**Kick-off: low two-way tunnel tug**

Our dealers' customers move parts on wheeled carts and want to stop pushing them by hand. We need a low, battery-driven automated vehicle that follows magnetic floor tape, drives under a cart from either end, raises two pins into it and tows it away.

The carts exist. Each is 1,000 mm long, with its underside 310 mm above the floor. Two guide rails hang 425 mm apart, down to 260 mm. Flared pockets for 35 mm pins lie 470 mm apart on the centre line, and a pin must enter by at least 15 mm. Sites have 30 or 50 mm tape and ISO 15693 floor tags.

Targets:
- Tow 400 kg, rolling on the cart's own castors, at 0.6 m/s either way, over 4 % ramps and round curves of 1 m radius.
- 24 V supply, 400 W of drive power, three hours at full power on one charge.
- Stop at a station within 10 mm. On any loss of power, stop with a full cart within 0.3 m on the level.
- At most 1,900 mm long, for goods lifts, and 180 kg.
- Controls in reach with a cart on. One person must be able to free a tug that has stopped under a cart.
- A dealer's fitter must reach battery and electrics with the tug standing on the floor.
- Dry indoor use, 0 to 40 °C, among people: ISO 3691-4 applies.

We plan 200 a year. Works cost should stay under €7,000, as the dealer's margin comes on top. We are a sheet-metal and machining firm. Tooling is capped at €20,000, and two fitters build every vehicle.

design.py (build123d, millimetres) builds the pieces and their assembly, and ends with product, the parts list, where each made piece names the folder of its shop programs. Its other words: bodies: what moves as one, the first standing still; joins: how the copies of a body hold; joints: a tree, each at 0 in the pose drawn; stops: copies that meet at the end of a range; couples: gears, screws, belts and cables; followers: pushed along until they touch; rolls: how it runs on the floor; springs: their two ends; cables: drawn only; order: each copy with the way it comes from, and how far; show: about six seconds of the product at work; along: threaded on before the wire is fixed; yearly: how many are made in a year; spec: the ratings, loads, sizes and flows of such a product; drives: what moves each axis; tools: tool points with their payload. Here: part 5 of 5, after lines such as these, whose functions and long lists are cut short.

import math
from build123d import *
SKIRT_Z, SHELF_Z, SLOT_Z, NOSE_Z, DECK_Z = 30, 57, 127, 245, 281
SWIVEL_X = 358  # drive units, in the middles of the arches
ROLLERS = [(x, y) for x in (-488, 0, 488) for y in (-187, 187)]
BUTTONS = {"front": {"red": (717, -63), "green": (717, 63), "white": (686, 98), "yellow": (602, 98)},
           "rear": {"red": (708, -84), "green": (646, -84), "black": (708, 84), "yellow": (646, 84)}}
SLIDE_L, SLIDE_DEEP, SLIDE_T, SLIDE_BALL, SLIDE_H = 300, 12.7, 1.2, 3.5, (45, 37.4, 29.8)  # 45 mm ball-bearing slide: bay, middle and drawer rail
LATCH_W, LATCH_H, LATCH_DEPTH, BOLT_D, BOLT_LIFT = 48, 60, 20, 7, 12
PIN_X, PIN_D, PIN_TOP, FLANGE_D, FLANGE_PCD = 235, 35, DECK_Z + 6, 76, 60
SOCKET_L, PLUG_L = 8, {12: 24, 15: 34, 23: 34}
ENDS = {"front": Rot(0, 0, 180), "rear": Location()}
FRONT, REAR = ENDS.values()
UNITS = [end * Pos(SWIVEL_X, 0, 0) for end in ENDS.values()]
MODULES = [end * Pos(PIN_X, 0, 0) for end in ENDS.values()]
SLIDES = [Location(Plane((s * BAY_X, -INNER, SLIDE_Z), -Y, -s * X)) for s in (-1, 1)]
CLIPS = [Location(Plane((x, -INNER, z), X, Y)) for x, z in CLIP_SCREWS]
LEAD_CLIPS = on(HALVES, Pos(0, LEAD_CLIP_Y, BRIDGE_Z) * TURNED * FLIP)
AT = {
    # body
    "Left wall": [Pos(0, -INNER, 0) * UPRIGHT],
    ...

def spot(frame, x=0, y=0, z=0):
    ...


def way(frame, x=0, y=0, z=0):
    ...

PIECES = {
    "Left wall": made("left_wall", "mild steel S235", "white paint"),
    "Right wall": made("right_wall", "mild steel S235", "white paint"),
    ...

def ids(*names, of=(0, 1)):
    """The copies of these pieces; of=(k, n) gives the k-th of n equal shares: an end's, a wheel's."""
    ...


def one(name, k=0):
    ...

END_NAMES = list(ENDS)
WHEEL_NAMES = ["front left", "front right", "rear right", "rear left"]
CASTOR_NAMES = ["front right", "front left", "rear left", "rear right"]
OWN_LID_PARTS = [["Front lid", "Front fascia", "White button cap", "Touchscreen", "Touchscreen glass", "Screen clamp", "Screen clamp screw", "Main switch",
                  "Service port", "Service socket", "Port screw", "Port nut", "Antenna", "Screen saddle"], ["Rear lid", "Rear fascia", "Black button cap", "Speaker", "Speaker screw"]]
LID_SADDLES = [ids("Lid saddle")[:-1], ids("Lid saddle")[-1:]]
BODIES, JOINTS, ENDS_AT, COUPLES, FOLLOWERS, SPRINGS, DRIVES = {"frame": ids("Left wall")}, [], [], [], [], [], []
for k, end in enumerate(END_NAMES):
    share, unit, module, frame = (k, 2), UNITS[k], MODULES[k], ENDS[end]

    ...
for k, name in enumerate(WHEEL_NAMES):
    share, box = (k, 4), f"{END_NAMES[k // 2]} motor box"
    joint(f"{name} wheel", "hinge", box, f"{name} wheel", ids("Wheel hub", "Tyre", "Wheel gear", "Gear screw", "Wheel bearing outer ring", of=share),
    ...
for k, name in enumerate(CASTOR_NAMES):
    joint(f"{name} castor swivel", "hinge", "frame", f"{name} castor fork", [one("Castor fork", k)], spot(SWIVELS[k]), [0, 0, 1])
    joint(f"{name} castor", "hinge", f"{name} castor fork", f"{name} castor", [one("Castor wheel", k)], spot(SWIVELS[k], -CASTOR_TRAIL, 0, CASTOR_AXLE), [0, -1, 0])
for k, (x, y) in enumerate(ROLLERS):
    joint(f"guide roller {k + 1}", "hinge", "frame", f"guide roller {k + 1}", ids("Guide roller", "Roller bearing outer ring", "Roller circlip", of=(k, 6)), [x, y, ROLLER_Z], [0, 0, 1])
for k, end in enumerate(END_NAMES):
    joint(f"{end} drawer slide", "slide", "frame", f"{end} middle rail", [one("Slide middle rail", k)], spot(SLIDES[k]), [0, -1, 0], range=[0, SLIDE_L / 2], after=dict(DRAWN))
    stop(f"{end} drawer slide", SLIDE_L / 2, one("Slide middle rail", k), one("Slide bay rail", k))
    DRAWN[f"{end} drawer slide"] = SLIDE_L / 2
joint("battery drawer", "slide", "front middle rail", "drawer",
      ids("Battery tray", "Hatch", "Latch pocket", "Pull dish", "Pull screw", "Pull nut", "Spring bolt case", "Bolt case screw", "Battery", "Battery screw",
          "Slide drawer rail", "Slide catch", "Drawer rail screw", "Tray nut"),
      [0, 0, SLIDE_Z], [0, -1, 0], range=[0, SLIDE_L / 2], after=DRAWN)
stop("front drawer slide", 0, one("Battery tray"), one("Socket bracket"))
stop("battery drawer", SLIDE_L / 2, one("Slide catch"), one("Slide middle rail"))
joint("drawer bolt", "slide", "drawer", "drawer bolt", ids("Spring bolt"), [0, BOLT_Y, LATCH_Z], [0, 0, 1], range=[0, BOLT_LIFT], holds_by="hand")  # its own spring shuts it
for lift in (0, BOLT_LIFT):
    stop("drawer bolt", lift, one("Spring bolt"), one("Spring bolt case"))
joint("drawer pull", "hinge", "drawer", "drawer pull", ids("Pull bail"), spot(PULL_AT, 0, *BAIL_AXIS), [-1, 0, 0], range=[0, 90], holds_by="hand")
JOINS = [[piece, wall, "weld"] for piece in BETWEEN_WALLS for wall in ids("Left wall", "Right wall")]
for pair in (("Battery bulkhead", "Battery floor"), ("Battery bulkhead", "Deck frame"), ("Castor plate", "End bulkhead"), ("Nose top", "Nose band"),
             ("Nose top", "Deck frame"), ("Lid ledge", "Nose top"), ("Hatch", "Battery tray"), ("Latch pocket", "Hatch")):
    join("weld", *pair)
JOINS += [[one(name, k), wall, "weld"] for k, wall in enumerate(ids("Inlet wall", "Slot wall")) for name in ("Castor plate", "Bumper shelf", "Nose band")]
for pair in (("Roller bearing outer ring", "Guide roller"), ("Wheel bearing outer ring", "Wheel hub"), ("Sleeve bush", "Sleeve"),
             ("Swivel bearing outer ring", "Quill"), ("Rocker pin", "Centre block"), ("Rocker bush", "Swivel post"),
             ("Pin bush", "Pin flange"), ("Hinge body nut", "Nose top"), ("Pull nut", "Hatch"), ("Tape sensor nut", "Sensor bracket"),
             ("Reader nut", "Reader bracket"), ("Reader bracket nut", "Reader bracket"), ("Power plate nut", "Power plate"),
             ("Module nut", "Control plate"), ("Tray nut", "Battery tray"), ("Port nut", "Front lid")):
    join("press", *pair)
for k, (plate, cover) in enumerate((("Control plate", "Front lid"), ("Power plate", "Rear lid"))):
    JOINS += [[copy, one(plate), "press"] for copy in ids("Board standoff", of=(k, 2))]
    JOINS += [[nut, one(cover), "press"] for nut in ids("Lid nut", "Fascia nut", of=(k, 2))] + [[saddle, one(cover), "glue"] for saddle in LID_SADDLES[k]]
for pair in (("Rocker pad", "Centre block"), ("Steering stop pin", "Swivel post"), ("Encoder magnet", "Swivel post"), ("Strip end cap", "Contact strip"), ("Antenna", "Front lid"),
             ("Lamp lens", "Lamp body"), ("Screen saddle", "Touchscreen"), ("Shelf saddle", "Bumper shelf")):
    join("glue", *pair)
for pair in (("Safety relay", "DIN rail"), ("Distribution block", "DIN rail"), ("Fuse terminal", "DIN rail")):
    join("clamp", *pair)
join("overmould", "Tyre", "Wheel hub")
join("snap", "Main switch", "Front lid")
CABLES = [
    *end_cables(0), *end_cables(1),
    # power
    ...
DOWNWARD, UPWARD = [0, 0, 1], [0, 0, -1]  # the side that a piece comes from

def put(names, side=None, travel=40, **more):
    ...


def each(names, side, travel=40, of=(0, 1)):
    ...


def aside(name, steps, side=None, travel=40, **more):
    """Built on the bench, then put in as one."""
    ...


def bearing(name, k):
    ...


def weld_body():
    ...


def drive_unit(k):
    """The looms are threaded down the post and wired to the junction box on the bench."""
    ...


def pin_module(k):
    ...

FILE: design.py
def nose(k):
    share, frame = (k, 2), ENDS[END_NAMES[k]]
    out, back = way(frame, x=1), way(frame, x=-1)
    bracket = [put(ids("Reader bracket", of=share)), put(ids("Reader nut", of=share), DOWNWARD), put(ids("Reader bracket nut", of=share), back)]
    strip = [put(ids("Contact strip", of=share)), *[put([rail], way(frame, y=s), 200) for rail, s in zip(ids("Strip rail", of=share), (1, -1))],
             put(ids("Strip end cap", of=share), out)]  # each half of the rail is slid in from its end, up to the lead
    steps = [put(ids("Castor top", "Castor fork", "Castor wheel", of=(2 * k + i, 4)), UPWARD, 110) for i in (0, 1)]
    steps += [*each(["Castor screw", "Shelf saddle"], UPWARD, 110, share),
              *aside(f"{END_NAMES[k]} floor unit", [*bracket, put(ids("Tag reader", of=share), UPWARD), put(ids("Reader screw", of=share), UPWARD, 70)], UPWARD, 110),
              *each(["Reader bracket screw", "Scanner plate"], out, 100, share),
              put(ids("Scanner plate screw", of=share), path=[[0, 0, 100], way(frame, x=-80), [0, 0, 130]]),
              put(ids("Laser scanner", "Scanner window", of=share), path=[[0, 0, 90], way(frame, x=-80), [0, 0, 140]]),
              put(ids("Scanner screw", of=share), path=[[0, 0, 100], way(frame, x=-80), [0, 0, 130]]),
              put(ids("Lamp body", "Lamp lens", of=share), out), put(ids("Lamp nut", of=share), path=[way(frame, x=-80), [0, 0, 120]]),
              put(ids("Strip grommet", of=share), out), *aside(f"{END_NAMES[k]} contact strip", strip, out),
              put(ids("Strip rail screw", of=share), path=[way(frame, x=-30), [0, 0, -40]]),
              put(ids("Floor grommet", of=share), DOWNWARD), put(ids("Motor driver", of=share), path=[way(frame, x=40), [0, 0, 180]]),
              put(ids("Driver screw", of=share), path=[way(frame, x=60), [0, 0, 180]])]
    inlet = [put(ids("Charging inlet", "Inlet cap"), out, 120), put(ids("Inlet nut"), path=[way(frame, x=-36), [0, 0, -100]])]
    return steps + inlet * (frame is FRONT)


def electrical_bay(k):
    share = (k, 2)
    control = [put(ids("Module nut"), UPWARD), *each(["Logic converter", "Radio", "Module screw"], DOWNWARD, 100)]
    power = [put(ids("Power plate nut"), UPWARD), *each(["DIN rail", "DIN rail screw"], DOWNWARD),
             *each(["Safety relay", "Distribution block", "Fuse terminal"], [0, 1, 0], 110), *each(["Contactor", "Contactor screw"], DOWNWARD, 100)]
    steps = [put(ids(["Control plate", "Power plate"][k])), put(ids("Board standoff", of=share), UPWARD), *[control, power][k],
             *each(["Controller board", "Board screw"], DOWNWARD, 100, share)]
    return [put(ids("Plate spacer", of=share), DOWNWARD, 180), *aside(f"{END_NAMES[k]} electrics", steps, DOWNWARD, 180), put(ids("Plate screw", of=share), DOWNWARD, 180),
            *[put(ids(name, of=share), path=[way(UNITS[k], x=SOCKET_L + 4), [0, 0, 130]]) for name in ("Bus plug", "Signal plug", "Power plug")]]


def control_panel(k):
    share, end = (k, 2), END_NAMES[k]
    steps = [put(ids(OWN_LID_PARTS[k][0])), *each(["Lid nut", "Fascia nut"], UPWARD, of=share), put(LID_SADDLES[k], UPWARD),
             *[put([one("Hinge fixed leaf", i), one("Hinge moving leaf", i)], DOWNWARD) for i in (2 * k, 2 * k + 1)],
             *each(["Hinge lid screw", "Bow handle", "Handle screw"], DOWNWARD, of=share)]
    for body, colour in zip(ids("Push button", of=share), BUTTONS[end]):
        cap = f"{colour.title()} button cap"
        steps.append(put([body, one(cap, min(k, len(AT[cap]) - 1))], DOWNWARD, 60))
    steps += [put(ids("Emergency stop body", "Emergency stop head", "Emergency stop lock", of=share), DOWNWARD, 60), *each(["Push button nut", "Emergency stop nut"], UPWARD, 50, share)]
    steps += [[put(ids("Touchscreen", "Touchscreen glass"), DOWNWARD), *each(["Port nut", "Screen clamp", "Screen clamp screw", "Screen saddle"], UPWARD),
               put(ids("Service port", "Service socket"), DOWNWARD), *each(["Port screw", "Main switch", "Antenna"], DOWNWARD)],
              [put(ids("Speaker"), DOWNWARD), put(ids("Speaker screw"), UPWARD)]][k]
    steps += [put(ids("Fascia spacer", of=share), DOWNWARD), put(ids(OWN_LID_PARTS[k][1]), DOWNWARD), put(ids("Fascia screw", of=share), DOWNWARD)]
    return aside(f"{end} control panel", steps, DOWNWARD, 100) + each(["Hinge body screw", "Lid screw"], DOWNWARD, of=share)


def harness_ways():
    steps = [put(ids("Grommet", "Loop grommet", of=(k, 2)), way(ENDS[end], x=1), 20) for k, end in enumerate(END_NAMES)]
    clips, wall, bay = ids("Cable clip"), len(CLIPS), len(CLIPS + LEAD_CLIPS)
    return steps + [put(ids("Clip screw"), [0, -1, 0]), put(clips[:wall], [0, 1, 0]), put(ids("Clip nut"), [0, 1, 0]),
                    put(clips[wall:bay] + ids("Power clip"), UPWARD, 240), put(ids("Bridge clip screw"), UPWARD, 240),
                    *[put(names, path=[[0, 0, -30], [0, -50, 0]]) for names in (clips[bay:], ids("Bay clip screw"))]]


def battery_bay():
    steps = [*[put(ids(name), path=[[0, 0, 15], [0, -400, 0]]) for name in ("Fuse holder", "Fuse holder screw")],
             *each(["Charging plate", "Charging bar", "Charging bar screw", "Charging plate screw", "Charging plate bolt"], [0, 1, 0])]
    socket = [put(ids("Socket bracket")), put(ids("Battery socket", "Socket contact", "Signal contact"), [0, -1, 0]), put(ids("Socket screw"), [0, 1, 0])]
    tray = [put(ids("Battery tray")), *[put(ids("Tray nut", of=(k, 2)), way(slide, z=1)) for k, slide in enumerate(SLIDES)],
            *aside("hatch", [put(ids("Hatch")), put(ids("Pull nut"), [0, 1, 0])], [0, -1, 0]), put(ids("Latch pocket"), DOWNWARD, 200)]
    drawer = aside("welded drawer", tray)
    for k, slide in enumerate(SLIDES):  # the drawer rails are drawn out of the slides, and screwed to the tray
        share, inward, outward = (k, 2), way(slide, z=1), way(slide, z=-1)
        steps += [put(ids("Slide bay rail", "Slide middle rail", of=share), inward), put(ids("Bay rail screw", of=share), inward)]
        drawer += [put(ids("Slide drawer rail", "Slide catch", of=share), outward), put(ids("Drawer rail screw", of=share), outward)]
    drawer += [put(ids("Pull dish", "Pull bail"), [0, -1, 0]), put(ids("Pull screw"), [0, -1, 0]), put(ids("Battery"), DOWNWARD, 200), put(ids("Battery screw"), UPWARD)]
    return steps + [*aside("battery socket", socket, DOWNWARD, 240), put(ids("Socket bracket screw"), DOWNWARD, 240),
                    put(ids("Socket bracket nut"), UPWARD), *aside("battery drawer", drawer, [0, -1, 0], SLIDE_L + 10),
                    put(ids("Spring bolt case", "Spring bolt"), path=[[0, 0, BOLT_LIFT + 1], [0, -60, 0]]), put(ids("Bolt case screw"), [0, -1, 0])]


def close_deck():
    steps = each(["Deck", "Deck screw", "Roller spacer"], DOWNWARD)
    for k in range(len(ROLLERS)):
        steps += aside(f"guide roller {k + 1}", [put([one("Guide roller", k)]), put(bearing("Roller", k), UPWARD), put([one("Roller circlip", k)], UPWARD)], DOWNWARD)
    return steps + [put(ids("Roller screw"), DOWNWARD)]


ORDER = weld_body() + harness_ways()
for stage in (nose, pin_module, drive_unit, electrical_bay, control_panel):
    ORDER += stage(0) + stage(1)
ORDER += battery_bay() + close_deck()

CURVE = round(math.degrees(math.asin(SWIVEL_X / 800)))  # each swivel on the 0.8 m radius
product = {
    "name": "Two-way tunnel tug AGV, 400 kg",
    "yearly": 200,
    "pieces": PIECES,
    "bodies": BODIES,
    "joins": JOINS,
    "joints": JOINTS,
    "stops": ENDS_AT,
    "couples": COUPLES,
    "followers": FOLLOWERS,
    "springs": SPRINGS,
    "drives": DRIVES,
    "rolls": {"along": [-1, 0, 0], "wheels": [[f"{name} wheel", one("Tyre", k)] for k, name in enumerate(WHEEL_NAMES)]
              + [[f"{name} castor", one("Castor wheel", k)] for k, name in enumerate(CASTOR_NAMES)]},
    "tools": [{"on": one("Deck"), "at": [0, 0, DECK_Z], "payload_kg": 400}],  # the load rolls on the cart's own castors, and the pins only pull it
    "cables": CABLES,
    "order": ORDER,
    # The swivels have no motors: the difference of their wheels' speeds turns them
    "show": [{"move": {"roll": 700, "front pin crank": 90, "rear pin crank": 90}, "seconds": 1.6},
             {"move": {"front pin crank": 180, "rear pin crank": 180}, "seconds": 1.5},
             {"move": {"roll": 0}, "seconds": 1.6},
             {"move": {"front swivel": CURVE, "rear swivel": -CURVE, "front pin crank": 270, "rear pin crank": 270}, "seconds": 1.5},
             {"move": {"front swivel": 0, "rear swivel": 0, "front pin crank": 360, "rear pin crank": 360}, "seconds": 1.5}],
    "spec": {"size": [1684, 419, 296],
             "grams": 150000,
             "volts": 24, "watts": 400, "run_hours": 3,
             "loads": [{"on": one("Tow pin", k), "newtons": 740, "way": [1, 0, 0], "at": spot(MODULES[k], z=PIN_TOP - 3)} for k in (0, 1)]},
}
